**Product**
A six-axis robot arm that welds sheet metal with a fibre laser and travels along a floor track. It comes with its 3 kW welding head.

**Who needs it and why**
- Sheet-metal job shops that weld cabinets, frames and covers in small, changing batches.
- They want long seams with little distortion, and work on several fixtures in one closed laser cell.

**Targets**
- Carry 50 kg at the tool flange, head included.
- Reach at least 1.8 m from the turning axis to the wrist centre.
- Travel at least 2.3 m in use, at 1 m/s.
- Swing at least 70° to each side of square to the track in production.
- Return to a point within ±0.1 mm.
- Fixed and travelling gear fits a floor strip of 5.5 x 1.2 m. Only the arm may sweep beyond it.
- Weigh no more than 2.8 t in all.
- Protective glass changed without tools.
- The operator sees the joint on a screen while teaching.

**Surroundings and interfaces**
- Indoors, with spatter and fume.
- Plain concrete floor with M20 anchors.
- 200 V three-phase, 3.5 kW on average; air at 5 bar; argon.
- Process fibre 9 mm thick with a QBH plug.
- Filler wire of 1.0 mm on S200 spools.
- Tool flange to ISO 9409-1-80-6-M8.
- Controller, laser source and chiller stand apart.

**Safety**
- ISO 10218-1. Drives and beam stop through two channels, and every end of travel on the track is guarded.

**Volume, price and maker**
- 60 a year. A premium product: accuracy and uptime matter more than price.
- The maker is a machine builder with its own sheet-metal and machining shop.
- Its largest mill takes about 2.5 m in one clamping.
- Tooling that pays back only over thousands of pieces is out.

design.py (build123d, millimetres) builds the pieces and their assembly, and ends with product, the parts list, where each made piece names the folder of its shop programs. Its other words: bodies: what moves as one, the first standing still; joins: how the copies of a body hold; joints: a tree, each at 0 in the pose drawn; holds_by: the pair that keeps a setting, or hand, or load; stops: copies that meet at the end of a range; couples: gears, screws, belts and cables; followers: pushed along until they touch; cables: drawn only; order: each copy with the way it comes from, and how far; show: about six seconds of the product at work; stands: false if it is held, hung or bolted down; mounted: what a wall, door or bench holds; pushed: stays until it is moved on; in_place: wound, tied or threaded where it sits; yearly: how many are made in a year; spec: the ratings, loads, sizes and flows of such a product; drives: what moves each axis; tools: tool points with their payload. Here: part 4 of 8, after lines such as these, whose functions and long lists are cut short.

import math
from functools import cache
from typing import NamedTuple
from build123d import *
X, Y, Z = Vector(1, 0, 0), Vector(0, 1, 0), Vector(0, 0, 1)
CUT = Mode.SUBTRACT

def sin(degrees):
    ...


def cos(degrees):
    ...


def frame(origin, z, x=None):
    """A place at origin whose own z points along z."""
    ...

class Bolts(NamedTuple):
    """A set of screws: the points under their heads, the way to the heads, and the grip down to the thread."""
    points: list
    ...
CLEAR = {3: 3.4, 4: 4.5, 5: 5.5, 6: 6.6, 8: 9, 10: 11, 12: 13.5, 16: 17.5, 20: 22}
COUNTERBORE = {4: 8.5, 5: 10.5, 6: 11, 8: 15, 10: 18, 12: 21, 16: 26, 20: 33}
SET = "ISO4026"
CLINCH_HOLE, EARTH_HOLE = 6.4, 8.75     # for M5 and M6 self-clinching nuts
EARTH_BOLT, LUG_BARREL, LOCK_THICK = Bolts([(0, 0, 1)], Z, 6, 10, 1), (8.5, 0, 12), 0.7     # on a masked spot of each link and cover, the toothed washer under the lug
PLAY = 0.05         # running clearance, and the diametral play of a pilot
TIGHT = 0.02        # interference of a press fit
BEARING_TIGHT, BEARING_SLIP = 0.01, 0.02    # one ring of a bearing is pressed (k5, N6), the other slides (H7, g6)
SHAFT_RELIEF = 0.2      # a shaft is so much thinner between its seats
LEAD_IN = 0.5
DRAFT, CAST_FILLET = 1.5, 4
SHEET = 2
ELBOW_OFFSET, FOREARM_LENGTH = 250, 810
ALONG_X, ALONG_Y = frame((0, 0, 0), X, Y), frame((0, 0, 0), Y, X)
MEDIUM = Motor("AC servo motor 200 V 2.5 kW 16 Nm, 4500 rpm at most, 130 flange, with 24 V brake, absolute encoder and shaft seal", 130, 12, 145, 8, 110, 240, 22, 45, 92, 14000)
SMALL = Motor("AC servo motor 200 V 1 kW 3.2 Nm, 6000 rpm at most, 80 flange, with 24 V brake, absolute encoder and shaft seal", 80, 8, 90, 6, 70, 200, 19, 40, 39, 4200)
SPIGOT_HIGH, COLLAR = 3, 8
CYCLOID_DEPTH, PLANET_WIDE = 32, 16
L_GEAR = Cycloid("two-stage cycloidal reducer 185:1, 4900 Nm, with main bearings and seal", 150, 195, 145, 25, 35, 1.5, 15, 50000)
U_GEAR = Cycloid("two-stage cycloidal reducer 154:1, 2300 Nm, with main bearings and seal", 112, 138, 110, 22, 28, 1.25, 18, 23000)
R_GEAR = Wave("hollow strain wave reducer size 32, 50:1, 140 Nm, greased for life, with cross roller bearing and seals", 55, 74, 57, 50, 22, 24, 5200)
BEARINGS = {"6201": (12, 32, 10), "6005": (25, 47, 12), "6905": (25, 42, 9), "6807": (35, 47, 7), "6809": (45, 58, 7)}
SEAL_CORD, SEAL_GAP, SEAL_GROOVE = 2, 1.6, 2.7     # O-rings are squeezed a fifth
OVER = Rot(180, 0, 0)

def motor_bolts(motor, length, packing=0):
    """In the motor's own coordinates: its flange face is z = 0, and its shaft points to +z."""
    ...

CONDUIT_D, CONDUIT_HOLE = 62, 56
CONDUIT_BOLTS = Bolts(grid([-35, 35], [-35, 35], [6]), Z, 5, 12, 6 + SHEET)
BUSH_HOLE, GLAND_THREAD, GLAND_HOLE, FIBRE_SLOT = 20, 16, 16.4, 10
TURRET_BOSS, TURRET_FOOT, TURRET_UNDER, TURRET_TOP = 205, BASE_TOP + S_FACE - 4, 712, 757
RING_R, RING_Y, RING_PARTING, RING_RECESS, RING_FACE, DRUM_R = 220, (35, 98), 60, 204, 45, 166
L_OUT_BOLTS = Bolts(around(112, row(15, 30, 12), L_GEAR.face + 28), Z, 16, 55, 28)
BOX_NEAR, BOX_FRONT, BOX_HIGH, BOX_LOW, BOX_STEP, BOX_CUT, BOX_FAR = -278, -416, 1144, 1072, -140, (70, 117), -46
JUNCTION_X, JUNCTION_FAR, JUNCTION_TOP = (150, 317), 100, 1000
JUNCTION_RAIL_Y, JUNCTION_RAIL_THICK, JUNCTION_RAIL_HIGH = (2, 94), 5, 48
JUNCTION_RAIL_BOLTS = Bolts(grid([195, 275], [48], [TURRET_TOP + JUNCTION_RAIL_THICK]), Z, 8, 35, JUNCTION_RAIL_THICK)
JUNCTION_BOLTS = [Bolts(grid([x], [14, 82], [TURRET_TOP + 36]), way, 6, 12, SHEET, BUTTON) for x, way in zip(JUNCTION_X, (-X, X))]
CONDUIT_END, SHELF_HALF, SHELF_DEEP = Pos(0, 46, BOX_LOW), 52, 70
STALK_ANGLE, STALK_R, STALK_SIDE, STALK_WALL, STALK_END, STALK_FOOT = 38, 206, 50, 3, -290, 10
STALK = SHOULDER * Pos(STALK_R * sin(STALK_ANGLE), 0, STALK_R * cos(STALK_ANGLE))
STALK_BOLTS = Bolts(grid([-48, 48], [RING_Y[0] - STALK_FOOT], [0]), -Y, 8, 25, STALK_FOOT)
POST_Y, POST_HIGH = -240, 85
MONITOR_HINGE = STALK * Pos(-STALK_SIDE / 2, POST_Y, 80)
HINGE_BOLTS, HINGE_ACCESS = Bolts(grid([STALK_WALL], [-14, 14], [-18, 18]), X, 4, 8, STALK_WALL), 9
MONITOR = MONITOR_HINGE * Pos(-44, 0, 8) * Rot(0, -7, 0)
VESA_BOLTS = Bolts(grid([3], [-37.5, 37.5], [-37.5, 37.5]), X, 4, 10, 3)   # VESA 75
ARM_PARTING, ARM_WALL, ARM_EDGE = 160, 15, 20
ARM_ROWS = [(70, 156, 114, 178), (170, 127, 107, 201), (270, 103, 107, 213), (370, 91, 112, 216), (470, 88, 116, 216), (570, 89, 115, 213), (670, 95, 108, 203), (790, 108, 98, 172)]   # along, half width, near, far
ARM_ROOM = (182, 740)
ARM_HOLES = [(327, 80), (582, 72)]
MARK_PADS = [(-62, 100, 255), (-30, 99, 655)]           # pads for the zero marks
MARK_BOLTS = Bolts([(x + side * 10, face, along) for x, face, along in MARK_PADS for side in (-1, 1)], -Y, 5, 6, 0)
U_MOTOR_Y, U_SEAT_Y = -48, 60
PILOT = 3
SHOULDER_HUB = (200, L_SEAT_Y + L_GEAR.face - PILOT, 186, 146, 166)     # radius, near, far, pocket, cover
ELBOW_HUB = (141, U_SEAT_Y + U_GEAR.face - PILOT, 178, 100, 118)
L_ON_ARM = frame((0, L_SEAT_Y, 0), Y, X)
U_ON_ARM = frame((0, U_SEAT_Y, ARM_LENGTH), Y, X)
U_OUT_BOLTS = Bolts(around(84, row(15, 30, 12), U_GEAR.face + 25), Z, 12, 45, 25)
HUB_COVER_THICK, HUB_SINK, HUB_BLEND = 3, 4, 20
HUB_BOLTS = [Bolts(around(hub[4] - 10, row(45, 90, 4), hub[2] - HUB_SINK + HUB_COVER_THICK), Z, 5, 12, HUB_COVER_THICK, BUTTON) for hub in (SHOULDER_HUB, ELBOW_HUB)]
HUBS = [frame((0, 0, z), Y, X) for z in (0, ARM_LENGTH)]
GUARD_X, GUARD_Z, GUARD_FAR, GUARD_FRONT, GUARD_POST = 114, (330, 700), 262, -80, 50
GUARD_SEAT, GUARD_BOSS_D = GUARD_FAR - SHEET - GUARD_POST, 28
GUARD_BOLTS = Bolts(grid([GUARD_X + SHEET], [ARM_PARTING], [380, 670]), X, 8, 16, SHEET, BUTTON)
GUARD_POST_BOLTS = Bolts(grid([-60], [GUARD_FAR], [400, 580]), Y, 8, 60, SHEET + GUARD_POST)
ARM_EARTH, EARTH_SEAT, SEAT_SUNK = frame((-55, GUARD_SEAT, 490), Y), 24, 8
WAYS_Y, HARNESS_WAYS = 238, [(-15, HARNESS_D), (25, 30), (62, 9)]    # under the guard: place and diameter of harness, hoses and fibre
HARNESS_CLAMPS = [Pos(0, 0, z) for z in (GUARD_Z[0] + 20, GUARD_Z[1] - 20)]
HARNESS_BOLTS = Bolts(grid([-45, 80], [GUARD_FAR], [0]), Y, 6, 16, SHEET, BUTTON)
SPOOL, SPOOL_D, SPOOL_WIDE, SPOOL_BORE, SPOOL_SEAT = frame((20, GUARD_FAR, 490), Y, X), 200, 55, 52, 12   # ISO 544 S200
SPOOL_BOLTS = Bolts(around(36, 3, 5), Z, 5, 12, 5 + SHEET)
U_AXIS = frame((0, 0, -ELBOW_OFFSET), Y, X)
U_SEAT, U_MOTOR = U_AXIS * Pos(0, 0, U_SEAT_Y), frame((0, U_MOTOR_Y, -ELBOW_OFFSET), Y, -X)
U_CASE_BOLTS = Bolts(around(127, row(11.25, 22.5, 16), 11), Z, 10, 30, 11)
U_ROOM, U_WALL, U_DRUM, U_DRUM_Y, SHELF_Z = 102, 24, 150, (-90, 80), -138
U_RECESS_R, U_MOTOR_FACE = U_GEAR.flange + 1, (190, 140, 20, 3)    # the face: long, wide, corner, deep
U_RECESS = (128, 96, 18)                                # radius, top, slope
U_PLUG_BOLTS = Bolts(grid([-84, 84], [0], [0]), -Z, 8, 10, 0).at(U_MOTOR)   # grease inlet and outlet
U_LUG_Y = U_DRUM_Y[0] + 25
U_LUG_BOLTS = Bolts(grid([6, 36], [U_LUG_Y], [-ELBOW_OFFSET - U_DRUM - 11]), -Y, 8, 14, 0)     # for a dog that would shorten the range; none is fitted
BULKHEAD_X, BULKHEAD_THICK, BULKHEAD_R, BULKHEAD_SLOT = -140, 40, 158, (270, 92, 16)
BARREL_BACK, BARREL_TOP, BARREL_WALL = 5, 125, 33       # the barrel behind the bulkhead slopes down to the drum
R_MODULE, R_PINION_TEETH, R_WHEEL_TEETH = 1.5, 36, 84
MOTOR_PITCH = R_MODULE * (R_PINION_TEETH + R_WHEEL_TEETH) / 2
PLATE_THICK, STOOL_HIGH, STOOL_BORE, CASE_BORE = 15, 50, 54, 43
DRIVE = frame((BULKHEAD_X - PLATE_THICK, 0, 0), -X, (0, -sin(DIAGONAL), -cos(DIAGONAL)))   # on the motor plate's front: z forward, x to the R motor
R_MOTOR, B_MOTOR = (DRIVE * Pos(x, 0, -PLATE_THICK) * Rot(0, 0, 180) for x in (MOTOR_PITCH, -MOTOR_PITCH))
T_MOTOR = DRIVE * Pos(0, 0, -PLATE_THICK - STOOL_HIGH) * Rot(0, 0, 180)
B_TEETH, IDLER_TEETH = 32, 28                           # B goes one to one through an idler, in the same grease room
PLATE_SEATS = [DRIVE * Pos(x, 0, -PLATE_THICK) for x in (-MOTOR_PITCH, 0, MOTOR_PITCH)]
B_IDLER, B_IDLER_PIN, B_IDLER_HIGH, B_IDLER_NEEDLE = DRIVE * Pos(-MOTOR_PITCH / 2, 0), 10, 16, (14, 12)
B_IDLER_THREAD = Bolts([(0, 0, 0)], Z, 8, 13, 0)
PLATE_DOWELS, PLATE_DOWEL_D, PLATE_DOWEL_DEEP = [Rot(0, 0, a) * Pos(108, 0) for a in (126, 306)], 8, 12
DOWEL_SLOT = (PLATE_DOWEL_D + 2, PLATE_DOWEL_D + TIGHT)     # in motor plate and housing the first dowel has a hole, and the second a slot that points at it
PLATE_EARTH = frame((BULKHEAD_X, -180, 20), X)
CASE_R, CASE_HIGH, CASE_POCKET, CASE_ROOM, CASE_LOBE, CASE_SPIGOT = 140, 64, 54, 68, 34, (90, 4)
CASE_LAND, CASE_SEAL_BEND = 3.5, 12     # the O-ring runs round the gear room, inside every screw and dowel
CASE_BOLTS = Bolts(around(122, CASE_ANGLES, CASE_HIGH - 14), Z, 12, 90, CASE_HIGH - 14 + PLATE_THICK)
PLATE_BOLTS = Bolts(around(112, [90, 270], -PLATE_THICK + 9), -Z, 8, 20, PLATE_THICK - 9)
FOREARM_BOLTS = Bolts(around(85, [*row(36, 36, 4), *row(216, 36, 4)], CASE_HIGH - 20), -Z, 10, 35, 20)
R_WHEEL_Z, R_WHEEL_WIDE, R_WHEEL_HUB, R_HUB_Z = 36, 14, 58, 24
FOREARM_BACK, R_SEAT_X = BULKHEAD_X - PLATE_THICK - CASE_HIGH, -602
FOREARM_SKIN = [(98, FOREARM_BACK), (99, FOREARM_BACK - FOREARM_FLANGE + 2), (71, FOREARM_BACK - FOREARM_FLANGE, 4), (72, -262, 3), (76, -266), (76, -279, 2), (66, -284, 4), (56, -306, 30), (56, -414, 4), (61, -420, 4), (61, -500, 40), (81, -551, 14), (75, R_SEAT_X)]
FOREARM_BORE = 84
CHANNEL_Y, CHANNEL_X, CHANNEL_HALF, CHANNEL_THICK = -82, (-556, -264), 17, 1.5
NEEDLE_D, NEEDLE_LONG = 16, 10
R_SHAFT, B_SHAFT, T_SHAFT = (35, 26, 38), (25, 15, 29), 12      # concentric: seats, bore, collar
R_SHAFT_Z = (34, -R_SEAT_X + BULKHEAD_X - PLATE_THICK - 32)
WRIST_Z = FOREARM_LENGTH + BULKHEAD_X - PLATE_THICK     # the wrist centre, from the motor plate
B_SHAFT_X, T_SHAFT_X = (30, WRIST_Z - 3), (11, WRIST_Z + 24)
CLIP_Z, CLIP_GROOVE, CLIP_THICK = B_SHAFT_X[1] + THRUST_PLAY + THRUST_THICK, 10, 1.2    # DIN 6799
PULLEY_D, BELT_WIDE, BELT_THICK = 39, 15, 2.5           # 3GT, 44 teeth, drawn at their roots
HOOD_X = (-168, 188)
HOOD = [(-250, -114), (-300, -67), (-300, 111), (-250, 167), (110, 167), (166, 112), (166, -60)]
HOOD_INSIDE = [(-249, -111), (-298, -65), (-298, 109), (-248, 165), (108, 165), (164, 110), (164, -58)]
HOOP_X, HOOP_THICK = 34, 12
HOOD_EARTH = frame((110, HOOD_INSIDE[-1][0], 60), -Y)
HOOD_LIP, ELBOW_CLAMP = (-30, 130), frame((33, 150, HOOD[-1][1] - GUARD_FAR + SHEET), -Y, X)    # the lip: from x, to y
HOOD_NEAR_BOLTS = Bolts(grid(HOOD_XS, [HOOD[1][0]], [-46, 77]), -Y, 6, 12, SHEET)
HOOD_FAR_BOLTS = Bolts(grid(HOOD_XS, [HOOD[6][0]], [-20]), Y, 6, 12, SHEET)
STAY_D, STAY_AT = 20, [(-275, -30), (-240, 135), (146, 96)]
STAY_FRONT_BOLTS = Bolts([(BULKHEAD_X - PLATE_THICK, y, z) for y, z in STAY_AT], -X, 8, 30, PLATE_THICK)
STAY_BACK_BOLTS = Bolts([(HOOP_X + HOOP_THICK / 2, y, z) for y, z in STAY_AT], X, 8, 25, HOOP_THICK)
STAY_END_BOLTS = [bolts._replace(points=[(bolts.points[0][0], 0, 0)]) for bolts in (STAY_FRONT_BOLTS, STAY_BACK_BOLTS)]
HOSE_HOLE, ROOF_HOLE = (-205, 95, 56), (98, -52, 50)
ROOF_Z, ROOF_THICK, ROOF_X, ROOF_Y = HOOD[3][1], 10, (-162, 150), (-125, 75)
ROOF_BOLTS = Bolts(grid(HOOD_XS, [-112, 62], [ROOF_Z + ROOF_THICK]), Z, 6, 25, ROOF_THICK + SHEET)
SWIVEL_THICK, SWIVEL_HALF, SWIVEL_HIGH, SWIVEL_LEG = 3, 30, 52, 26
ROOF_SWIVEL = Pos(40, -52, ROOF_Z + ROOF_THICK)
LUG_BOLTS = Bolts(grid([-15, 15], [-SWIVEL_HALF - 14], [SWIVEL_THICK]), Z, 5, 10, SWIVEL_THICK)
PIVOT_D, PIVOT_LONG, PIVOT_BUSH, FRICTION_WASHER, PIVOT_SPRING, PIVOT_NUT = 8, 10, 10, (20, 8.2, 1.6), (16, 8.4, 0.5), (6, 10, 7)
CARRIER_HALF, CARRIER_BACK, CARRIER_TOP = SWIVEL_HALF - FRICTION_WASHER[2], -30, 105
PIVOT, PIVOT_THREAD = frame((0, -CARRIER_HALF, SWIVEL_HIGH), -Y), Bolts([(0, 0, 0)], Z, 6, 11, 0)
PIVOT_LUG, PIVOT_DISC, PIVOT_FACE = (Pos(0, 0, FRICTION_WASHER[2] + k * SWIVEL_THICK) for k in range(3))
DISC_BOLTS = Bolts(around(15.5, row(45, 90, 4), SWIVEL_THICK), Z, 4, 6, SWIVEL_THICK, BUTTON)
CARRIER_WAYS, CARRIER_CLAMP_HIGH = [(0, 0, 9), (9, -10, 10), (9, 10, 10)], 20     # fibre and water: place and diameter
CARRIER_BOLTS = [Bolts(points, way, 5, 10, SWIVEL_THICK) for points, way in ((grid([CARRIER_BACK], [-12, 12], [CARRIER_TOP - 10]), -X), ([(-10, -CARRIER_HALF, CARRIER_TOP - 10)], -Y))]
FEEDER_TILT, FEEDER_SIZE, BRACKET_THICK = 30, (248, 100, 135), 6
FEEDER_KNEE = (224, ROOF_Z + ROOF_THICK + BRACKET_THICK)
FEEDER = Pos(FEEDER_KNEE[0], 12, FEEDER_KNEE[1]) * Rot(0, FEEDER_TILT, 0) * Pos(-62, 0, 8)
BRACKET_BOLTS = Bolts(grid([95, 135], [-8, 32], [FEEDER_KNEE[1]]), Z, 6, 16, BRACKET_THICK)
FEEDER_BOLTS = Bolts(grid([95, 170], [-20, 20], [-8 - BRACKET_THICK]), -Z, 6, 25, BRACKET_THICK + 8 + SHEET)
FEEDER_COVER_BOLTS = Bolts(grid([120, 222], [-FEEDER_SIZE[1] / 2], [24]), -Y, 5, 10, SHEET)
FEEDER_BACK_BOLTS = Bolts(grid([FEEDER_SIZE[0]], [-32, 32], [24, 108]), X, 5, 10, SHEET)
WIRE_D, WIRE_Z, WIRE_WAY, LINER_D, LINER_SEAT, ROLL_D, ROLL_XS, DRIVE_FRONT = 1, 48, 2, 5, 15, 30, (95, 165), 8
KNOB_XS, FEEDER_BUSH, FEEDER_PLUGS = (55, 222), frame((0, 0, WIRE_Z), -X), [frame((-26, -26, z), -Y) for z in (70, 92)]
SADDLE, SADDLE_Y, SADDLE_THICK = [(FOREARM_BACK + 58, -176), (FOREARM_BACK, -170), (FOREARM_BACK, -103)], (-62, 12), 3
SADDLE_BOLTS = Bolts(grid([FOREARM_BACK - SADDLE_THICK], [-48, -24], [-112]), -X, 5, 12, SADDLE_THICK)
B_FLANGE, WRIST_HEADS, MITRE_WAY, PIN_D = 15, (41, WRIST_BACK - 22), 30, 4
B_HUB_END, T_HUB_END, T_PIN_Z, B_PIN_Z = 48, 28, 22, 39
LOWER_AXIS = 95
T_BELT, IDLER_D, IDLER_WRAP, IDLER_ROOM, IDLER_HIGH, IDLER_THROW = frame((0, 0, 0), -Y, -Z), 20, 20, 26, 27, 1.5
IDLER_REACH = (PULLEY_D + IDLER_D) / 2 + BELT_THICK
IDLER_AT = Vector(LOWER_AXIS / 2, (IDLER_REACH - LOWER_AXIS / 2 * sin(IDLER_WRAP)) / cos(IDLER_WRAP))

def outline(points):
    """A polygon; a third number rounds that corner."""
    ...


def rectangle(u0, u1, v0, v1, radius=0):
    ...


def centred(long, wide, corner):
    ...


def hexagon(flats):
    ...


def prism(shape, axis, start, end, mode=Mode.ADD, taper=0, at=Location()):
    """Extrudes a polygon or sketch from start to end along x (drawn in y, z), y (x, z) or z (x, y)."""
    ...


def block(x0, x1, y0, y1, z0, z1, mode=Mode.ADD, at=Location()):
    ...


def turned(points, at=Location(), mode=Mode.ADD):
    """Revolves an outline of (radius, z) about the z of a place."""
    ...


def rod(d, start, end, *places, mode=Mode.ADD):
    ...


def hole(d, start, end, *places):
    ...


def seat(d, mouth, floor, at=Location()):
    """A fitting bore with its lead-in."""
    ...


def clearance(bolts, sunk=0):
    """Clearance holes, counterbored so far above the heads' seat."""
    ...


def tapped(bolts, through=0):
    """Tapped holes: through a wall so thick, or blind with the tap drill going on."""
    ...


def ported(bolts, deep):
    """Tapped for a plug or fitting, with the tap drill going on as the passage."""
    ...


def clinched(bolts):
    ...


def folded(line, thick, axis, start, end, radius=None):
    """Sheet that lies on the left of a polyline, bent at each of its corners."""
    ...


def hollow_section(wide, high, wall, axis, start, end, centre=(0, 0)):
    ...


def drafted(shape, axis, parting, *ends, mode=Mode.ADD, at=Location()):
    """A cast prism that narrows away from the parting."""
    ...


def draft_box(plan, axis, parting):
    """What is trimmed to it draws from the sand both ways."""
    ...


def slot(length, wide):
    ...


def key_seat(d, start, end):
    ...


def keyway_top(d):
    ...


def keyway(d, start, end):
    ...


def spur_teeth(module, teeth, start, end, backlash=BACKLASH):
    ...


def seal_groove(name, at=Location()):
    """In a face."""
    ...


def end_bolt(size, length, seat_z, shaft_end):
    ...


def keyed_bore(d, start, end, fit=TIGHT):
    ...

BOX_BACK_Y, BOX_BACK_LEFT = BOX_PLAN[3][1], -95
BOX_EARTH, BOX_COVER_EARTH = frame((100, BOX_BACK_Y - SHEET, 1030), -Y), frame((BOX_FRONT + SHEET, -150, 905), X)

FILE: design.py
@cache
def make_turret_box_back():
    """The lid lies on its flange."""
    top, right, foot, flange = BOX_LOW - SHEET, JUNCTION_X[1], TURRET_TOP + 25, BOX_BACK_Y - 22
    with BuildPart() as part:
        folded([(BOX_BACK_Y, foot), (BOX_BACK_Y, top), (flange, top)], SHEET, "x", BOX_BACK_LEFT, right)
        block(right - 8, right, flange, BOX_BACK_Y, top - 3 * SHEET, top, CUT)
        prism(rectangle(BOX_BACK_LEFT - 30, 60, foot - 30, TURRET_TOP + 110, 20), "y", flange, BOX_BACK_Y, CUT)     # the harness passes under it
        hole(50, -SHEET, 0, frame((235, BOX_BACK_Y, 900), Y))
        hole(EARTH_HOLE, -SHEET, 0, BOX_EARTH)
    return part.part


@cache
def make_conduit_shelf():
    with BuildPart() as part:
        folded([(SHELF_HALF, BOX_LOW - SHELF_DEEP), (SHELF_HALF, BOX_LOW), (-SHELF_HALF, BOX_LOW), (-SHELF_HALF, BOX_LOW - SHELF_DEEP)], SHEET, "y", BOX_BACK_Y, 2 * CONDUIT_END.position.Y - BOX_BACK_Y)
        hole(CONDUIT_HOLE, -SHEET, 0, CONDUIT_END)
        clinched(CONDUIT_BOLTS.at(CONDUIT_END))
    return part.part


@cache
def make_junction_box():
    left, right = JUNCTION_X
    with BuildPart() as part:
        folded([(right, BOX_BACK_Y), (right, JUNCTION_FAR), (left, JUNCTION_FAR), (left, BOX_BACK_Y)], SHEET, "z", TURRET_TOP + 2, JUNCTION_TOP - SHEET)
        for bolts in JUNCTION_BOLTS:
            clearance(bolts)
    return part.part


@cache
def make_junction_lid():
    left, right = JUNCTION_X
    with BuildPart() as part:
        prism([(left, BOX_BACK_Y), (right, BOX_BACK_Y), (right, JUNCTION_FAR, 4), (left, JUNCTION_FAR, 4)], "z", JUNCTION_TOP - SHEET, JUNCTION_TOP)
    return part.part


@cache
def make_junction_rail():
    left, right, top = JUNCTION_X[0] + SHEET, JUNCTION_X[1] - SHEET, TURRET_TOP + JUNCTION_RAIL_HIGH
    with BuildPart() as part:
        folded([(left, top), (left, TURRET_TOP), (right, TURRET_TOP), (right, top)], JUNCTION_RAIL_THICK, "y", *JUNCTION_RAIL_Y)
        clearance(JUNCTION_RAIL_BOLTS)
        for bolts in JUNCTION_BOLTS:
            tapped(bolts, JUNCTION_RAIL_THICK)
    return part.part


@cache
def make_stalk_foot():
    with BuildPart() as part:
        prism(rectangle(-60, 60, -35, 35, 10), "y", RING_Y[0] - STALK_FOOT, RING_Y[0])
        clearance(STALK_BOLTS)
    return part.part


@cache
def make_stalk():
    with BuildPart() as part:
        hollow_section(STALK_SIDE, STALK_SIDE, STALK_WALL, "y", STALK_END, RING_Y[0] - STALK_FOOT)
    return part.part


@cache
def make_stalk_cap():
    half = STALK_SIDE / 2
    with BuildPart() as part:
        prism(rectangle(-half, half, -half, half, 4.5), "y", STALK_END - SHEET, STALK_END)
    return part.part

POST_BOLTS = HINGE_BOLTS.at(STALK.inverse() * MONITOR_HINGE)


@cache
def make_monitor_post():
    with BuildPart() as part:
        hollow_section(STALK_SIDE, STALK_SIDE, STALK_WALL, "z", STALK_SIDE / 2, STALK_SIDE / 2 + POST_HIGH, (0, POST_Y))
        clearance(POST_BOLTS)
        hole(HINGE_ACCESS, 0, STALK_SIDE, *POST_BOLTS.places())
    return part.part


@cache
def make_monitor_mount():
    tilt = MONITOR_HINGE.inverse() * MONITOR
    with BuildPart() as part:
        prism(rectangle(-22, 22, -26, 26, 4), "x", -10, 0)
        prism([(-6, -10), (-6, 10), (-44, 34), (-41, -16)], "y", -9, 9)
        rod(30, -24, 24, frame((-27, 0, 8), Y))
        prism(rectangle(-45, 45, -45, 45, 5), "x", 0, 3, at=tilt)
        block(-10, 0, -45, 45, -45, 45, CUT, tilt)
        tapped(HINGE_BOLTS)
        clearance(VESA_BOLTS.at(tilt))
    return part.part


@cache
def make_monitor():
    with BuildPart() as part:
        prism(rectangle(-145, 145, -112, 112, 6), "x", -46, -18)
        prism(rectangle(-141, 141, -108, 108, 8), "x", -18, 0, taper=12)
        block(-46, -44, -125, 125, -90, 96, CUT)
        prism([(-118, -95), (-66, -95), (-66, 55), (-88, 55), (-88, 80), (-118, 80)], "x", -14, 0, CUT)   # connector bay
        tapped(VESA_BOLTS)
    return part.part


@cache
def make_screen():
    with BuildPart() as part:
        block(-45.5, -44, -124.5, 124.5, -89.5, 95.5)
    return part.part


# ================================================================ lower arm
def arm_loft(wall):
    """The arm's beam, or the room inside it."""
    sections = []
    for along, half, near, far in ARM_ROWS:
        half, near, far, edge = half - wall, near + wall, far - wall, ARM_EDGE - 0.6 * wall
        lean = [half - abs(y - ARM_PARTING) * sin(2) for y in (near, far)]
        sections.append(Pos(0, 0, along) * outline([(half, ARM_PARTING), (lean[1], far, edge * min(1, (far - ARM_PARTING) / 30)), (-lean[1], far, edge * min(1, (far - ARM_PARTING) / 30)), (-half, ARM_PARTING), (-lean[0], near, edge), (lean[0], near, edge)]))
    return Solid.make_loft([s.face().outer_wire() for s in sections])


@cache
def arm_room():
    with BuildPart() as part:
        rooms = []
        for along, half, near, far in ARM_ROWS[1:]:
            rooms.append(Pos(0, 0, along) * outline(rectangle(ARM_WALL - half, half - ARM_WALL, near + ARM_WALL, far - ARM_WALL, 12)))
        loft(rooms)
        block(-200, 200, 0, 300, *ARM_ROOM, Mode.INTERSECT)
        for along, d in ARM_HOLES:
            rod(d, 80, 240, frame((0, 0, along), Y))
        for place, (radius, near, far, pocket, cover), bolts in zip(HUBS, (SHOULDER_HUB, ELBOW_HUB), (L_OUT_BOLTS.at(L_ON_ARM), U_OUT_BOLTS.at(U_ON_ARM))):
            floor = bolts.points[0].Y + 2
            turned([(0, floor), (pocket - 2, floor, 4), (pocket + 0.5, far + HUB_BLEND), (0, far + HUB_BLEND)], place)
    return part.part


@cache
def arm_casting():
    with BuildPart() as part:
        add(arm_loft(0))
        for place, (radius, near, far, pocket, cover) in zip(HUBS, (SHOULDER_HUB, ELBOW_HUB)):
            turned([(0, near), (radius - 2, near, 3), (radius, ARM_PARTING), (radius - 1, far, 12), (0, far)], place)
        for place in GUARD_BOLTS.places():
            turned([(0, -40), (20, -40), (GUARD_BOSS_D / 2, -SHEET), (0, -SHEET)], place)
        for x, face, along in MARK_PADS:
            prism(rectangle(x - 20, x + 20, along - 17, along + 17, 6), "y", face + 16, face, taper=8)
    return part.part


ARM_SEATS = [(GUARD_POST_BOLTS, COUNTERBORE[GUARD_POST_BOLTS.size]), (EARTH_BOLT.at(ARM_EARTH), EARTH_SEAT)]


@cache
def make_lower_arm():
    with BuildPart() as part:
        add(arm_casting())
        add(arm_room(), mode=CUT)
        for place, hub, gear, cover_bolts in zip(HUBS, (SHOULDER_HUB, ELBOW_HUB), (L_GEAR, U_GEAR), HUB_BOLTS):
            seat(2 * gear.output, hub[1], hub[1] + PILOT, place)
            hole(2 * hub[4] + 2, hub[2] - HUB_SINK, hub[2] + HUB_BLEND, place)
            tapped(cover_bolts.at(place))
        clearance(L_OUT_BOLTS.at(L_ON_ARM), 4)
        clearance(U_OUT_BOLTS.at(U_ON_ARM), 4)
        tapped(GUARD_BOLTS)
        tapped(MARK_BOLTS)
        for bolts, d in ARM_SEATS:
            hole(d, 0, SEAT_SUNK, *bolts.places(bolts.grip))
            tapped(bolts, ARM_WALL)
    return part.part


def hub_cover(hub, bolts):
    with BuildPart() as part:
        rod(2 * hub[4], hub[2] - HUB_SINK, hub[2] - HUB_SINK + HUB_COVER_THICK)
        clearance(bolts)
    return part.part


@cache
def make_shoulder_cover():
    return hub_cover(SHOULDER_HUB, HUB_BOLTS[0])


@cache
def make_elbow_cover():
    return hub_cover(ELBOW_HUB, HUB_BOLTS[1])


@cache
def make_cable_guard():
    with BuildPart() as part:
        folded([(GUARD_X + SHEET, 140), (GUARD_X + SHEET, GUARD_FAR), (GUARD_FRONT, GUARD_FAR)], SHEET, "z", *GUARD_Z)
        clearance(GUARD_BOLTS)
        clearance(GUARD_POST_BOLTS)
        clinched(SPOOL_BOLTS.at(SPOOL))
        clearance(HARNESS_BOLTS.at(*HARNESS_CLAMPS))
    return part.part


@cache
def make_harness_clamp():
    """Each line snaps into its own jaw."""
    with BuildPart() as part:
        prism(rectangle(-55, 90, WAYS_Y - 14, GUARD_FAR - SHEET, 3), "z", -12, 12)
        for x, d in HARNESS_WAYS:
            hole(d, -12, 12, Pos(x, WAYS_Y))
            block(x - 0.4 * d, x + 0.4 * d, WAYS_Y - 14, WAYS_Y, -12, 12, CUT)
        tapped(HARNESS_BOLTS)
    return part.part


SPOOL_CAP = Bolts([(0, 0, SPOOL_SEAT + SPOOL_WIDE)], Z, 12, 16, 0)


@cache
def make_spool_hub():
    with BuildPart() as part:
        turned([(0, 0), (45, 0), (45, 5), (30, 5), (30, SPOOL_SEAT), (SPOOL_BORE / 2 - 0.25, SPOOL_SEAT), (SPOOL_BORE / 2 - 0.25, SPOOL_SEAT + SPOOL_WIDE - 1), (0, SPOOL_SEAT + SPOOL_WIDE - 1)])
        clearance(SPOOL_BOLTS)
        tapped(SPOOL_CAP)
    return part.part


@cache
def make_spool():
    bore, rim, wire = SPOOL_BORE / 2, SPOOL_D / 2, SPOOL_D / 2 - 12
    with BuildPart() as part:
        turned([(bore, 0), (rim, 0), (rim, 4), (wire, 4), (wire, SPOOL_WIDE - 4), (rim, SPOOL_WIDE - 4), (rim, SPOOL_WIDE), (bore, SPOOL_WIDE)])
    return part.part


@cache
def make_spool_cap():
    with BuildPart() as part:
        turned([(0, -SPOOL_CAP.length), (SPOOL_CAP.size / 2, -SPOOL_CAP.length), (SPOOL_CAP.size / 2, 0), (35, 0), (35, 6), (24, 8), (22, 20, 3), (0, 20)])
    return part.part


# ================================================================ elbow
def elbow_recess():
    """Round, and flat under the shelf."""
    radius, top, slope = U_RECESS
    with BuildSketch() as mouth:
        Circle(radius)
        with Locations((0, top)):
            Rectangle(2 * radius, radius, align=(Align.CENTER, Align.MIN), mode=CUT)
        fillet(mouth.vertices().group_by(Axis.Y)[-1], 50)
    return mouth.sketch


@cache
def elbow_barrel():
    """A wall on each side of the wrist motors ties the whole bulkhead to the drum."""
    face, side = BULKHEAD_X + BULKHEAD_THICK - 10, BULKHEAD_SLOT[1] / 2 + BARREL_WALL
    with BuildPart() as part:
        drafted([(BULKHEAD_X + 5, -BULKHEAD_R - 5), (BARREL_BACK, -BULKHEAD_R - 5), (BARREL_BACK, SHELF_Z + 30, 30), (face, BARREL_TOP), (BULKHEAD_X + 5, BARREL_TOP)], "y", 0, -BULKHEAD_R, U_DRUM_Y[1] - 6)
        rod(2 * BULKHEAD_R, BULKHEAD_X, BARREL_BACK, ALONG_X, mode=Mode.INTERSECT)
        block(-2 * BULKHEAD_R, 2 * BULKHEAD_R, -side, side, -2 * BULKHEAD_R, 0, Mode.INTERSECT, DRIVE)
    return part.part


@cache
def elbow_casting():
    near, far = U_DRUM_Y
    axis, back = -ELBOW_OFFSET, BULKHEAD_X + BULKHEAD_THICK
    with BuildPart() as part:
        turned([(0, near), (U_DRUM - 6, near, 5), (U_DRUM, 0), (U_DRUM - 2, far), (0, far)], U_AXIS)
        prism(rectangle(-200, 200, SHELF_Z - 1, 0), "y", near, 0, CUT, DRAFT)
        drafted([(BULKHEAD_X - 4, axis), (80, axis), (80, SHELF_Z + 2, 4), (BULKHEAD_X - 4, SHELF_Z + 2)], "y", 0, near + 1)
        drafted([(BULKHEAD_X - 4, axis), (0, axis), (0, SHELF_Z + 2), (BULKHEAD_X - 4, SHELF_Z + 2)], "y", 0, far - 4)
        add(ALONG_X * Pos(0, 0, BULKHEAD_X) * Solid.make_cylinder(BULKHEAD_R, BULKHEAD_THICK) & draft_box(rectangle(-300, back - 4, -300, 300), "y", 0))
        add(elbow_barrel())
        drafted(rectangle(-10, 52, axis - U_DRUM - 22, axis - U_DRUM + 25, 8), "y", 0, U_LUG_Y, 10)
        prism(elbow_recess(), "y", near, U_MOTOR_Y - U_MOTOR_FACE[3], CUT, U_RECESS[2], Pos(0, 0, axis))
    return part.part


BULKHEAD_LOW, MOTOR_ROOM = -200, (BULKHEAD_X - PLATE_THICK - BARREL_BACK - 45, 0)
HOUSING_DOWELS = [DRIVE * place * Pos(0, 0, -PLATE_THICK) for place in PLATE_DOWELS]


def dowel_seats(round_one, slotted):
    hole(PLATE_DOWEL_D + TIGHT, -PLATE_THICK, 0, round_one)
    prism(slot(*DOWEL_SLOT), "z", -PLATE_THICK, 0, CUT, at=slotted)


@cache
def make_elbow_housing():
    with BuildPart() as part:
        add(elbow_casting())
        block(BULKHEAD_X - 20, BULKHEAD_X, -200, 200, BULKHEAD_LOW, 200, CUT)
        prism(centred(*BULKHEAD_SLOT), "z", *MOTOR_ROOM, CUT, at=DRIVE)
        dowel_seats(*HOUSING_DOWELS)
        prism(centred(*U_MOTOR_FACE[:3]), "z", -U_MOTOR_FACE[3] - 1, 0, CUT, at=U_MOTOR)
        hole(2 * U_RECESS_R, U_SEAT_Y, U_DRUM_Y[1], U_AXIS)
        seat(2 * U_GEAR.body, U_SEAT_Y, U_SEAT_Y - CYCLOID_DEPTH - 1, U_AXIS)
        hole(2 * U_ROOM, U_MOTOR_Y + U_WALL, U_SEAT_Y, U_AXIS)
        seat(MEDIUM.spigot, 0, U_WALL, U_MOTOR)
        tapped(U_CASE_BOLTS.at(U_SEAT))
        tapped(motor_bolts(MEDIUM, 25).at(U_MOTOR))
        tapped(U_PLUG_BOLTS, U_WALL)
        tapped(U_LUG_BOLTS)
        tapped(CASE_BOLTS.at(DRIVE))
    return part.part


WRIST_MOTOR_BOLTS = motor_bolts(SMALL, 20).at(R_MOTOR, B_MOTOR)
T_MOTOR_BOLTS = motor_bolts(SMALL, 70, STOOL_HIGH).at(T_MOTOR)


@cache
def make_motor_plate():
    """Carries the three wrist motors, and closes the elbow box in front."""
    with BuildPart() as part:
        prism([*[(*p, 6) for p in HOOD_INSIDE], (92, -108, 6), (55, -134, 6), (-110, -134, 6), (-135, -111, 12)], "x", BULKHEAD_X - PLATE_THICK, BULKHEAD_X)
        for place in PLATE_SEATS:
            seat(SMALL.spigot, 0, PLATE_THICK, place)
        tapped(B_IDLER_THREAD.at(B_IDLER), PLATE_THICK)
        dowel_seats(*[DRIVE * place for place in PLATE_DOWELS])
        tapped(EARTH_BOLT.at(PLATE_EARTH), PLATE_THICK)
        hole(HOSE_HOLE[2], BULKHEAD_X - PLATE_THICK, BULKHEAD_X, frame((0, *HOSE_HOLE[:2]), X))
        tapped(WRIST_MOTOR_BOLTS, PLATE_THICK)
        tapped(T_MOTOR_BOLTS, PLATE_THICK)
        hole(CLEAR[12], -CASE_BOLTS.grip, 0, *CASE_BOLTS.at(DRIVE).places())
        clearance(PLATE_BOLTS.at(DRIVE), 9)
        clearance(STAY_FRONT_BOLTS)
        for bolts in (HOOD_NEAR_BOLTS, HOOD_FAR_BOLTS, ROOF_BOLTS):
            tapped(bolts)
    return part.part


@cache
def make_motor_stool():
    half = SMALL.flange / 2
    with BuildPart() as part:
        prism(rectangle(-half, half, -half, half, 9), "z", 0, STOOL_HIGH)
        rod(SMALL.spigot - PLAY, STOOL_HIGH, STOOL_HIGH + SPIGOT_HIGH)
        seat(SMALL.spigot, 0, SPIGOT_HIGH + 1)
        hole(STOOL_BORE, 0, STOOL_HIGH + SPIGOT_HIGH)
        seal_groove("Wrist motor", Pos(0, 0, STOOL_HIGH) * OVER)
        clearance(motor_bolts(SMALL, 70, STOOL_HIGH))
    return part.part


B_GEAR_SCREW_Z = 19
ACCESS_PLUG = Bolts([(BULKHEAD_X - PLATE_THICK - B_GEAR_SCREW_Z, CASE_R, 0)], Y, 8, 8, 0, SET).at(DRIVE.inverse())   # grease inlet, over the B shaft gear's set screw
DRAIN_PLUG = Bolts([(CASE_R, 0, B_GEAR_SCREW_Z)], X, 8, 8, 0, SET)
CASE_PORTS = [(ACCESS_PLUG, CASE_R - CASE_ROOM + 1), (DRAIN_PLUG, CASE_R - MOTOR_PITCH - CASE_LOBE + 1)]


@cache
def case_seal_plan(grown=0):
    """What the O-ring's centre line encloses, so much grown."""
    out = CASE_LAND + grown
    with BuildSketch(mode=Mode.PRIVATE) as plan:
        Circle(CASE_ROOM + out)
        SlotCenterToCenter(2 * MOTOR_PITCH, 2 * (CASE_LOBE + out))
        fillet(plan.vertices().filter_by_position(Axis.X, -CASE_ROOM, CASE_ROOM), CASE_SEAL_BEND - grown)
    return plan.sketch


def make_case_seal():
    with BuildPart() as part:
        path = case_seal_plan().wire()
        with BuildSketch(Plane(path @ 0, z_dir=path % 0)):
            Circle(SEAL_CORD / 2)
        sweep(path=path)
    return part.part


def make_drive_case():
    with BuildPart() as part:
        rod(2 * CASE_R, 0, CASE_HIGH)
        rod(CASE_SPIGOT[0] - PLAY, CASE_HIGH, CASE_HIGH + CASE_SPIGOT[1])
        hole(2 * CASE_ROOM, 0, CASE_POCKET)
        prism(slot(2 * (MOTOR_PITCH + CASE_LOBE), 2 * CASE_LOBE), "z", 0, CASE_POCKET, CUT)
        seat(BEARINGS["6807"][1] + BEARING_SLIP, CASE_POCKET, CASE_POCKET + BEARINGS["6807"][2])
        hole(CASE_BORE, 0, CASE_HIGH + CASE_SPIGOT[1])
        clearance(CASE_BOLTS, 14)
        tapped(PLATE_BOLTS)
        hole(PLATE_DOWEL_D - TIGHT, 0, PLATE_DOWEL_DEEP, *PLATE_DOWELS)
        prism(case_seal_plan(SEAL_GROOVE / 2) - case_seal_plan(-SEAL_GROOVE / 2), "z", 0, SEAL_GAP, CUT)
        for port in CASE_PORTS:
            ported(*port)
        clearance(FOREARM_BOLTS, CASE_HIGH)
        tapped(SADDLE_BOLTS.at(DRIVE.inverse()))
    return part.part


R_PINION_Z = (COLLAR, PLATE_THICK + R_WHEEL_Z - 1, PLATE_THICK + R_WHEEL_Z + R_WHEEL_WIDE + 1)
R_PINION_HUB, SET_SCREW_Z = 36, 16


def set_screw(shaft, z, length):
    """It bears on the shaft's key."""
    return Bolts([(keyway_top(shaft) - 0.3 + length, 0, z)], X, 5, length, 0, SET)


SET_SCREW, B_PINION_SCREW, B_GEAR_SCREW = set_screw(SMALL.shaft, SET_SCREW_Z, 6), set_screw(B_SHAFT[0], 40, 5), set_screw(B_SHAFT[0], WRIST_Z - B_GEAR_SCREW_Z, 5)
R_WHEEL_BORE = R_SHAFT[0] - TIGHT


def set_screw_hole(screw=SET_SCREW):
    hole(screw.size, -screw.length, 5, *screw.places())


@cache
def make_r_pinion():
    with BuildPart() as part:
        rod(R_PINION_HUB, *R_PINION_Z[:2])
        spur_teeth(R_MODULE, R_PINION_TEETH, *R_PINION_Z[1:])
        keyed_bore(SMALL.shaft, R_PINION_Z[0], R_PINION_Z[2])
        set_screw_hole()
    return part.part


@cache
def make_r_wheel():
    with BuildPart() as part:
        spur_teeth(R_MODULE, R_WHEEL_TEETH, R_WHEEL_Z, R_WHEEL_Z + R_WHEEL_WIDE)
        rod(R_WHEEL_HUB, R_HUB_Z, R_WHEEL_Z)
        seat(BEARINGS["6905"][1] - BEARING_TIGHT, R_HUB_Z, R_HUB_Z + BEARINGS["6905"][2])
        keyed_bore(R_SHAFT[0], R_HUB_Z, R_WHEEL_Z + R_WHEEL_WIDE, R_WHEEL_BORE - R_SHAFT[0])
    return part.part


R_KEYS = [(R_SHAFT_Z[0] + 1, 14), (R_SHAFT_Z[1] - 27, 25)]      # start, length
B_KEYS = [(B_SHAFT_X[0] + 2, 14), (B_SHAFT_X[1] - 20, 18)]
T_KEY = (T_SHAFT_X[1] - 19, 16)


# Each step of a hollow shaft: diameter, from, to. Only the short seats at the collar are tight.
R_STEPS = [(R_SHAFT[0] + BEARING_TIGHT, R_SHAFT_Z[0], R_WHEEL_Z + R_WHEEL_WIDE), (R_SHAFT[2], R_WHEEL_Z + R_WHEEL_WIDE, CASE_POCKET),
           (R_SHAFT[0] + BEARING_TIGHT, CASE_POCKET, CASE_POCKET + 8), (R_SHAFT[0] - SHAFT_RELIEF, CASE_POCKET + 8, R_SHAFT_Z[1] - 32), (R_SHAFT[0] - BEARING_SLIP, R_SHAFT_Z[1] - 32, R_SHAFT_Z[1])]
B_COLLAR = B_HUB_END + BEARINGS["6005"][2]
B_STEPS = [(B_SHAFT[0] - BEARING_SLIP, B_SHAFT_X[0], B_HUB_END - 1), (B_SHAFT[0] + BEARING_TIGHT, B_HUB_END - 1, B_COLLAR), (B_SHAFT[2], B_COLLAR, B_COLLAR + 4),
           (B_SHAFT[0] - SHAFT_RELIEF, B_COLLAR + 4, B_SHAFT_X[1] - 34), (B_SHAFT[0] - BEARING_SLIP, B_SHAFT_X[1] - 34, B_SHAFT_X[1])]


def stepped(steps):
    """The outside of a stepped shaft, with a lead-in at each end."""
    (first_r, start), *between, (last_r, end) = [(d / 2, z) for d, *ends in steps for z in ends]
    return [(first_r - LEAD_IN, start), (first_r, start + LEAD_IN), *between, (last_r, end - LEAD_IN), (last_r - LEAD_IN, end)]


@cache
def make_r_shaft():
    with BuildPart() as part:
        turned([(R_SHAFT[1] / 2, R_SHAFT_Z[0]), *stepped(R_STEPS), (R_SHAFT[1] / 2, R_SHAFT_Z[1])])
        for start, length in R_KEYS:
            key_seat(R_SHAFT[0], start, start + length)
    return part.part


@cache
def make_b_shaft():
    with BuildPart() as part:
        turned([(B_SHAFT[1] / 2, B_SHAFT_X[0]), *stepped(B_STEPS), (B_SHAFT[1] / 2, B_SHAFT_X[1])])
        for end, way in zip(B_SHAFT_X, (1, -1)):
            hole(NEEDLE_D - TIGHT, end, end + way * NEEDLE_LONG)
        for start, length in B_KEYS:
            key_seat(B_SHAFT[0], start, start + length)
    return part.part


def pin_hole(z, d):
    hole(PIN_D, -d, d, frame((0, 0, z), X))


@cache
def make_t_shaft():
    with BuildPart() as part:
        rod(T_SHAFT, *T_SHAFT_X)
        key_seat(T_SHAFT, T_KEY[0], sum(T_KEY))
        pin_hole(T_PIN_Z, T_SHAFT)
        turned(rectangle(CLIP_GROOVE / 2, T_SHAFT / 2, CLIP_Z, CLIP_Z + CLIP_THICK + PLAY), mode=CUT)
    return part.part


def pulley(d, start):
    turned([(0, start), (d / 2 + 3, start), (d / 2 + 3, start + 1.2), (d / 2, start + 1.2), (d / 2, start + 16.8), (d / 2 + 3, start + 16.8), (d / 2 + 3, start + 18), (0, start + 18)])


def belt(loop, d, start):
    """loop gives the outline round pulleys of a diameter."""
    prism(loop(d + 2 * BELT_THICK), "z", start + 1.5, start + 1.5 + BELT_WIDE)
    prism(loop(d), "z", start, start + 18, CUT)


def t_loop(d):
    """The idler presses one run inward."""
    radius, far = d / 2, Vector(LOWER_AXIS, 0)
    one, other, dent = Vector(sin(IDLER_WRAP), cos(IDLER_WRAP)), Vector(-sin(IDLER_WRAP), cos(IDLER_WRAP)), IDLER_REACH - d / 2
    arcs = [(-Y * radius, -X * radius, one * radius), [IDLER_AT - way * dent for way in (one, Y, other)], [far + way * radius for way in (other, X, -Y)]]
    return Face(Wire([edge for arc, after in zip(arcs, arcs[1:] + arcs[:1]) for edge in (Edge.make_three_point_arc(*arc), Edge.make_line(arc[2], after[0]))]))


B_MOTOR_GEAR_Z = (COLLAR, PLATE_THICK + 2, SMALL.reach + 1)     # hub, teeth, end
B_SHAFT_GEAR_Z, B_GEAR_HUB = (WRIST_Z - R_HUB_Z + 1, WRIST_Z - B_IDLER_HIGH + 1, B_SHAFT_X[1]), 40
B_MOTOR_WASHER, B_IDLER_WASHER = 3, 1
B_MOTOR_BOLT = end_bolt(6, 16, B_MOTOR_GEAR_Z[2] + B_MOTOR_WASHER, SMALL.reach)
B_IDLER_Z = (B_IDLER_WASHER + PLAY, B_IDLER_HIGH - 2 * PLAY)


@cache
def make_b_motor_gear():
    with BuildPart() as part:
        rod(R_PINION_HUB, *B_MOTOR_GEAR_Z[:2])
        spur_teeth(R_MODULE, B_TEETH, *B_MOTOR_GEAR_Z[1:])
        keyed_bore(SMALL.shaft, *B_MOTOR_GEAR_Z[::2])
    return part.part


@cache
def make_b_idler():
    with BuildPart() as part:
        spur_teeth(R_MODULE, IDLER_TEETH, *B_IDLER_Z)
        hole(B_IDLER_NEEDLE[0] - TIGHT, *B_IDLER_Z)
    return part.part


@cache
def make_b_idler_pin():
    thread, pin = B_IDLER_THREAD.size / 2, (B_IDLER_PIN - TIGHT) / 2
    with BuildPart() as part:
        turned([(0, -B_IDLER_THREAD.length), (thread, -B_IDLER_THREAD.length), (thread, 0), (pin, 0), (pin, B_IDLER_HIGH), (8, B_IDLER_HIGH), (8, B_IDLER_HIGH + 7), (0, B_IDLER_HIGH + 7)])
        prism(hexagon(5), "z", B_IDLER_HIGH + 7, B_IDLER_HIGH + 3, CUT)
    return part.part


@cache
def make_b_shaft_gear():
    with BuildPart() as part:
        rod(B_GEAR_HUB, *B_SHAFT_GEAR_Z[:2])
        spur_teeth(R_MODULE, B_TEETH, *B_SHAFT_GEAR_Z[1:])
        keyed_bore(B_SHAFT[0], *B_SHAFT_GEAR_Z[::2])
        set_screw_hole(B_GEAR_SCREW)
    return part.part


@cache
def make_coupling():
    with BuildPart() as part:
        rod(R_PINION_HUB, COLLAR, PLATE_THICK + STOOL_HIGH - 2)
        keyed_bore(SMALL.shaft, COLLAR, SMALL.reach + 1)
        seat(T_SHAFT + TIGHT, PLATE_THICK + STOOL_HIGH - 2, SMALL.reach + 1)
        keyway(T_SHAFT, SMALL.reach, PLATE_THICK + STOOL_HIGH)
        set_screw_hole()
    return part.part


@cache
def make_elbow_box():
    with BuildPart() as part:
        folded([(HOOD_LIP[1], HOOD[-1][1]), *HOOD[::-1]], SHEET, "x", HOOD_X[0], HOOD_X[1] - SHEET)
        block(HOOD_X[0], HOOD_LIP[0], HOOD_LIP[1], HOOD[-1][0], HOOD[-1][1], HOOD[-1][1] + 3 * SHEET, CUT)
        clearance(HARNESS_BOLTS.at(ELBOW_CLAMP))
        clearance(HOOD_NEAR_BOLTS)
        clearance(HOOD_FAR_BOLTS)
        clearance(ROOF_BOLTS)
        clearance(BRACKET_BOLTS._replace(grip=BRACKET_THICK + ROOF_THICK + SHEET))  # room under the screws' tips
        hole(ROOF_HOLE[2], ROOF_Z - SHEET, ROOF_Z, Pos(*ROOF_HOLE[:2]))
        hole(EARTH_HOLE, -SHEET, 0, HOOD_EARTH)
    return part.part


@cache
def make_elbow_box_rim():
    """The flange round the box's open back."""
    inner = [(-232, -114), (-276, -62), (-276, 104), (-236, 145), (52, 145), (70, 120), (70, -60)]
    with BuildPart() as part:
        prism([HOOD[0], *[(*p, 4) for p in HOOD[1:-1]], HOOD[-1], inner[-1], *[(*p, 10) for p in inner[-2:0:-1]], inner[0]], "x", HOOD_X[1] - SHEET, HOOD_X[1])
    return part.part


@cache
def make_hoop():
    inner = [(-240, -100), (-258, -50), (-258, 95), (-215, 122), (-30, 135), (30, 140), (112, 140), (130, 75), (136, -58)]
    with BuildPart() as part:
        prism([*[(*p, 6) for p in HOOD_INSIDE], inner[-1], *[(*p, 10) for p in inner[-2:0:-1]], inner[0]], "x", HOOP_X - HOOP_THICK / 2, HOOP_X + HOOP_THICK / 2)
        block(HOOP_X - HOOP_THICK, HOOP_X + HOOP_THICK, HOOD_LIP[1], HOOD[-1][0], HOOD[-1][1], HOOD[-1][1] + 10, CUT)     # the clamp's screws pass under it
        clearance(STAY_BACK_BOLTS)
        for bolts in (HOOD_NEAR_BOLTS, HOOD_FAR_BOLTS, ROOF_BOLTS):
            tapped(bolts)
    return part.part


@cache
def make_stay():
    with BuildPart() as part:
        rod(STAY_D, BULKHEAD_X, HOOP_X - HOOP_THICK / 2, ALONG_X)
        for bolts in STAY_END_BOLTS:
            tapped(bolts)
    return part.part


def swivel_sides(place):
    return [place, place * Rot(0, 0, 180)]


@cache
def make_roof_plate():
    with BuildPart() as part:
        prism(rectangle(*ROOF_X, *ROOF_Y, 8), "z", ROOF_Z, ROOF_Z + ROOF_THICK)
        hole(ROOF_HOLE[2], ROOF_Z, ROOF_Z + ROOF_THICK, Pos(*ROOF_HOLE[:2]))
        clearance(ROOF_BOLTS)
        tapped(LUG_BOLTS.at(*swivel_sides(ROOF_SWIVEL)), ROOF_THICK)
        tapped(BRACKET_BOLTS, ROOF_THICK)
    return part.part


@cache
def make_swivel_lug():
    with BuildPart() as part:
        folded([(-SWIVEL_HALF - SWIVEL_THICK - 20, 0), (-SWIVEL_HALF, 0), (-SWIVEL_HALF, SWIVEL_HIGH + SWIVEL_LEG)], SWIVEL_THICK, "x", -SWIVEL_LEG, SWIVEL_LEG)
        prism(rectangle(-SWIVEL_LEG, SWIVEL_LEG, -SWIVEL_LEG, SWIVEL_HIGH + SWIVEL_LEG, SWIVEL_LEG - 1), "y", -60, 0, Mode.INTERSECT)
        clearance(LUG_BOLTS)
        hole(PIVOT_BUSH - TIGHT, 0, SWIVEL_THICK, PIVOT * PIVOT_LUG)
        tapped(DISC_BOLTS.at(PIVOT * PIVOT_DISC), SWIVEL_THICK)
    return part.part


@cache
def make_swivel_disc():
    with BuildPart() as part:
        rod(44, 0, SWIVEL_THICK)
        hole(PIVOT_BUSH + TIGHT, 0, SWIVEL_THICK)
        clearance(DISC_BOLTS)
    return part.part


@cache
def make_pivot_screw():
    thread, pin = PIVOT_THREAD.size / 2, (PIVOT_D - PLAY) / 2
    with BuildPart() as part:
        turned([(0, -PIVOT_THREAD.length), (thread, -PIVOT_THREAD.length), (thread, 0), (pin, 0), (pin, PIVOT_LONG), (6.5, PIVOT_LONG), (6.5, PIVOT_LONG + 5.5, 0.5), (0, PIVOT_LONG + 5.5)])
        prism(hexagon(4), "z", PIVOT_LONG + 5.5, PIVOT_LONG + 2, CUT)
    return part.part

@cache
def make_hose_carrier():
    """Its origin is the pivot."""
    with BuildPart() as part:
        folded([(24, CARRIER_HALF), (CARRIER_BACK, CARRIER_HALF), (CARRIER_BACK, -CARRIER_HALF), (24, -CARRIER_HALF)], SWIVEL_THICK, "z", -20, CARRIER_TOP)
        hole(PIVOT_THREAD.size + 0.2, -40, 40, ALONG_Y)
        for bolts in CARRIER_BOLTS:
            clearance(bolts)
    return part.part


@cache
def make_carrier_clamp():
    half, low = CARRIER_HALF - SWIVEL_THICK, CARRIER_TOP - CARRIER_CLAMP_HIGH
    with BuildPart() as part:
        prism(rectangle(CARRIER_BACK + SWIVEL_THICK, 20, -half, half, 4), "z", low, CARRIER_TOP)
        for x, y, d in CARRIER_WAYS:
            hole(d, low, CARRIER_TOP, Pos(x, y))
        for bolts in CARRIER_BOLTS:
            tapped(bolts)
    return part.part


@cache
def make_feeder_bracket():
    knee_x, knee_z = FEEDER_KNEE
    with BuildPart() as part:
        folded([(knee_x + 135 * cos(FEEDER_TILT), knee_z - 135 * sin(FEEDER_TILT)), FEEDER_KNEE, (78, knee_z)], BRACKET_THICK, "y", -24, 48, 8)
        clearance(BRACKET_BOLTS)
        clearance(FEEDER_BOLTS.at(FEEDER))
    return part.part


@cache
def make_feeder_tray():
    long, wide, high = FEEDER_SIZE
    with BuildPart() as part:
        folded([(0, high - SHEET - 1), (0, 0), (long, 0), (long, high - SHEET - 1)], SHEET, "y", SHEET + 0.5 - wide / 2, wide / 2 - SHEET)
        clearance(FEEDER_BOLTS)
        prism(rectangle(-20, 20, 63, high + 30, 19), "x", 0, SHEET, CUT)
        prism(rectangle(-12, 12, WIRE_Z - 6, 85, 4), "x", long - SHEET, long, CUT)  # the wire's way in
        clearance(FEEDER_BACK_BOLTS)
        hole(BUSH_HOLE, -SHEET, 0, FEEDER_BUSH)
    return part.part


@cache
def make_feeder_side():
    long, wide, high = FEEDER_SIZE
    with BuildPart() as part:
        block(0, long, wide / 2 - SHEET, wide / 2, 0, high - SHEET - 0.5)
    return part.part


KNOB_BOLTS = Bolts([(x, 0, FEEDER_SIZE[2]) for x in KNOB_XS], Z, 6, 12, SHEET)


@cache
def make_feeder_cover():
    long, wide, high = FEEDER_SIZE
    with BuildPart() as part:
        folded([(wide / 2, high), (-wide / 2, high), (-wide / 2, 0)], SHEET, "x", 0, long)
        clearance(FEEDER_COVER_BOLTS)
        clearance(KNOB_BOLTS)
    return part.part


@cache
def make_wire_drive():
    """Four-roll wire drive with inlet, middle and outlet guides; its motor stands out in front."""
    long, wide, high = FEEDER_SIZE
    back, near, line = long - SHEET, SHEET - wide / 2, frame((0, 0, WIRE_Z), X)
    with BuildPart() as part:
        block(DRIVE_FRONT, back - 3, near, 36, SHEET, 17)
        block(DRIVE_FRONT, back, 12, 36, 8, high - SHEET)
        block(DRIVE_FRONT, back, -12, 12, 110, high - SHEET)
        block(back - 14, back, -42, 42, 8, 120)
        block(DRIVE_FRONT, ROLL_XS[0] - 18, -24, 12, 17, 110)       # gear case and outlet guide
        for start, end in ((ROLL_XS[0] + 18, ROLL_XS[1] - 18), (ROLL_XS[1] + 18, back)):
            block(start, end, near, 12, 8, WIRE_Z + 14)
        hole(WIRE_WAY, 0, long, line)
        for start in (DRIVE_FRONT, back - LINER_SEAT):
            hole(LINER_D, start, start + LINER_SEAT, line)
        rod(ROLL_D, -12, 12, *[frame((x, 0, WIRE_Z + side * (ROLL_D + WIRE_D) / 2), Y) for x in ROLL_XS for side in (-1, 1)])
        rod(36, -12, DRIVE_FRONT, frame((0, 0, 82), X))
        prism(rectangle(-26, 22, 56, 104, 8), "x", -80, -12)
        rod(17, -4, 18, *FEEDER_PLUGS)      # motor and tachometer
        for bolts in (FEEDER_BOLTS, FEEDER_COVER_BOLTS, FEEDER_BACK_BOLTS, KNOB_BOLTS):
            tapped(bolts)
    return part.part


@cache
def make_knob():
    with BuildPart() as part:
        turned([(0, -12), (3, -12), (3, 0), (8, 0), (8, 5), (17, 6), (17, 17, 3), (0, 17)])
    return part.part


@cache
def make_hose_saddle():
    (back, low), (front, knee) = SADDLE[:2]
    cheek, root = SADDLE_Y[0] - SADDLE_THICK, front + SADDLE_THICK
    with BuildPart() as part:
        folded(SADDLE, SADDLE_THICK, "y", *SADDLE_Y, 4)
        folded([(root + 2, cheek), (front, cheek), (front, SADDLE_Y[0] + 2)], SADDLE_THICK, "z", knee + 12, knee + 42)
        prism([(back, low - SADDLE_THICK, 2), (back, knee + 34, 4), (root + 2, knee + 42), (root + 2, knee - SADDLE_THICK, 4)], "y", cheek - SADDLE_THICK, cheek)
        clearance(SADDLE_BOLTS)
    return part.part


@cache
def forearm_casting():
    with BuildPart() as part:
        turned([(0, FOREARM_BACK), *FOREARM_SKIN, (0, R_SEAT_X)], ALONG_X)
        for left, right in ((-598, -532), (-286, -260)):
            prism(rectangle(left - 2, right + 2, -20, 20, 5), "y", -52, CHANNEL_Y, taper=4)
    return part.part


FOREARM_ROOM = [(0, FOREARM_BACK), (FOREARM_BORE / 2, FOREARM_BACK), (FOREARM_BORE / 2, -500), (R_GEAR.body - 3, -535), (R_GEAR.body - 3, R_SEAT_X), (0, R_SEAT_X)]
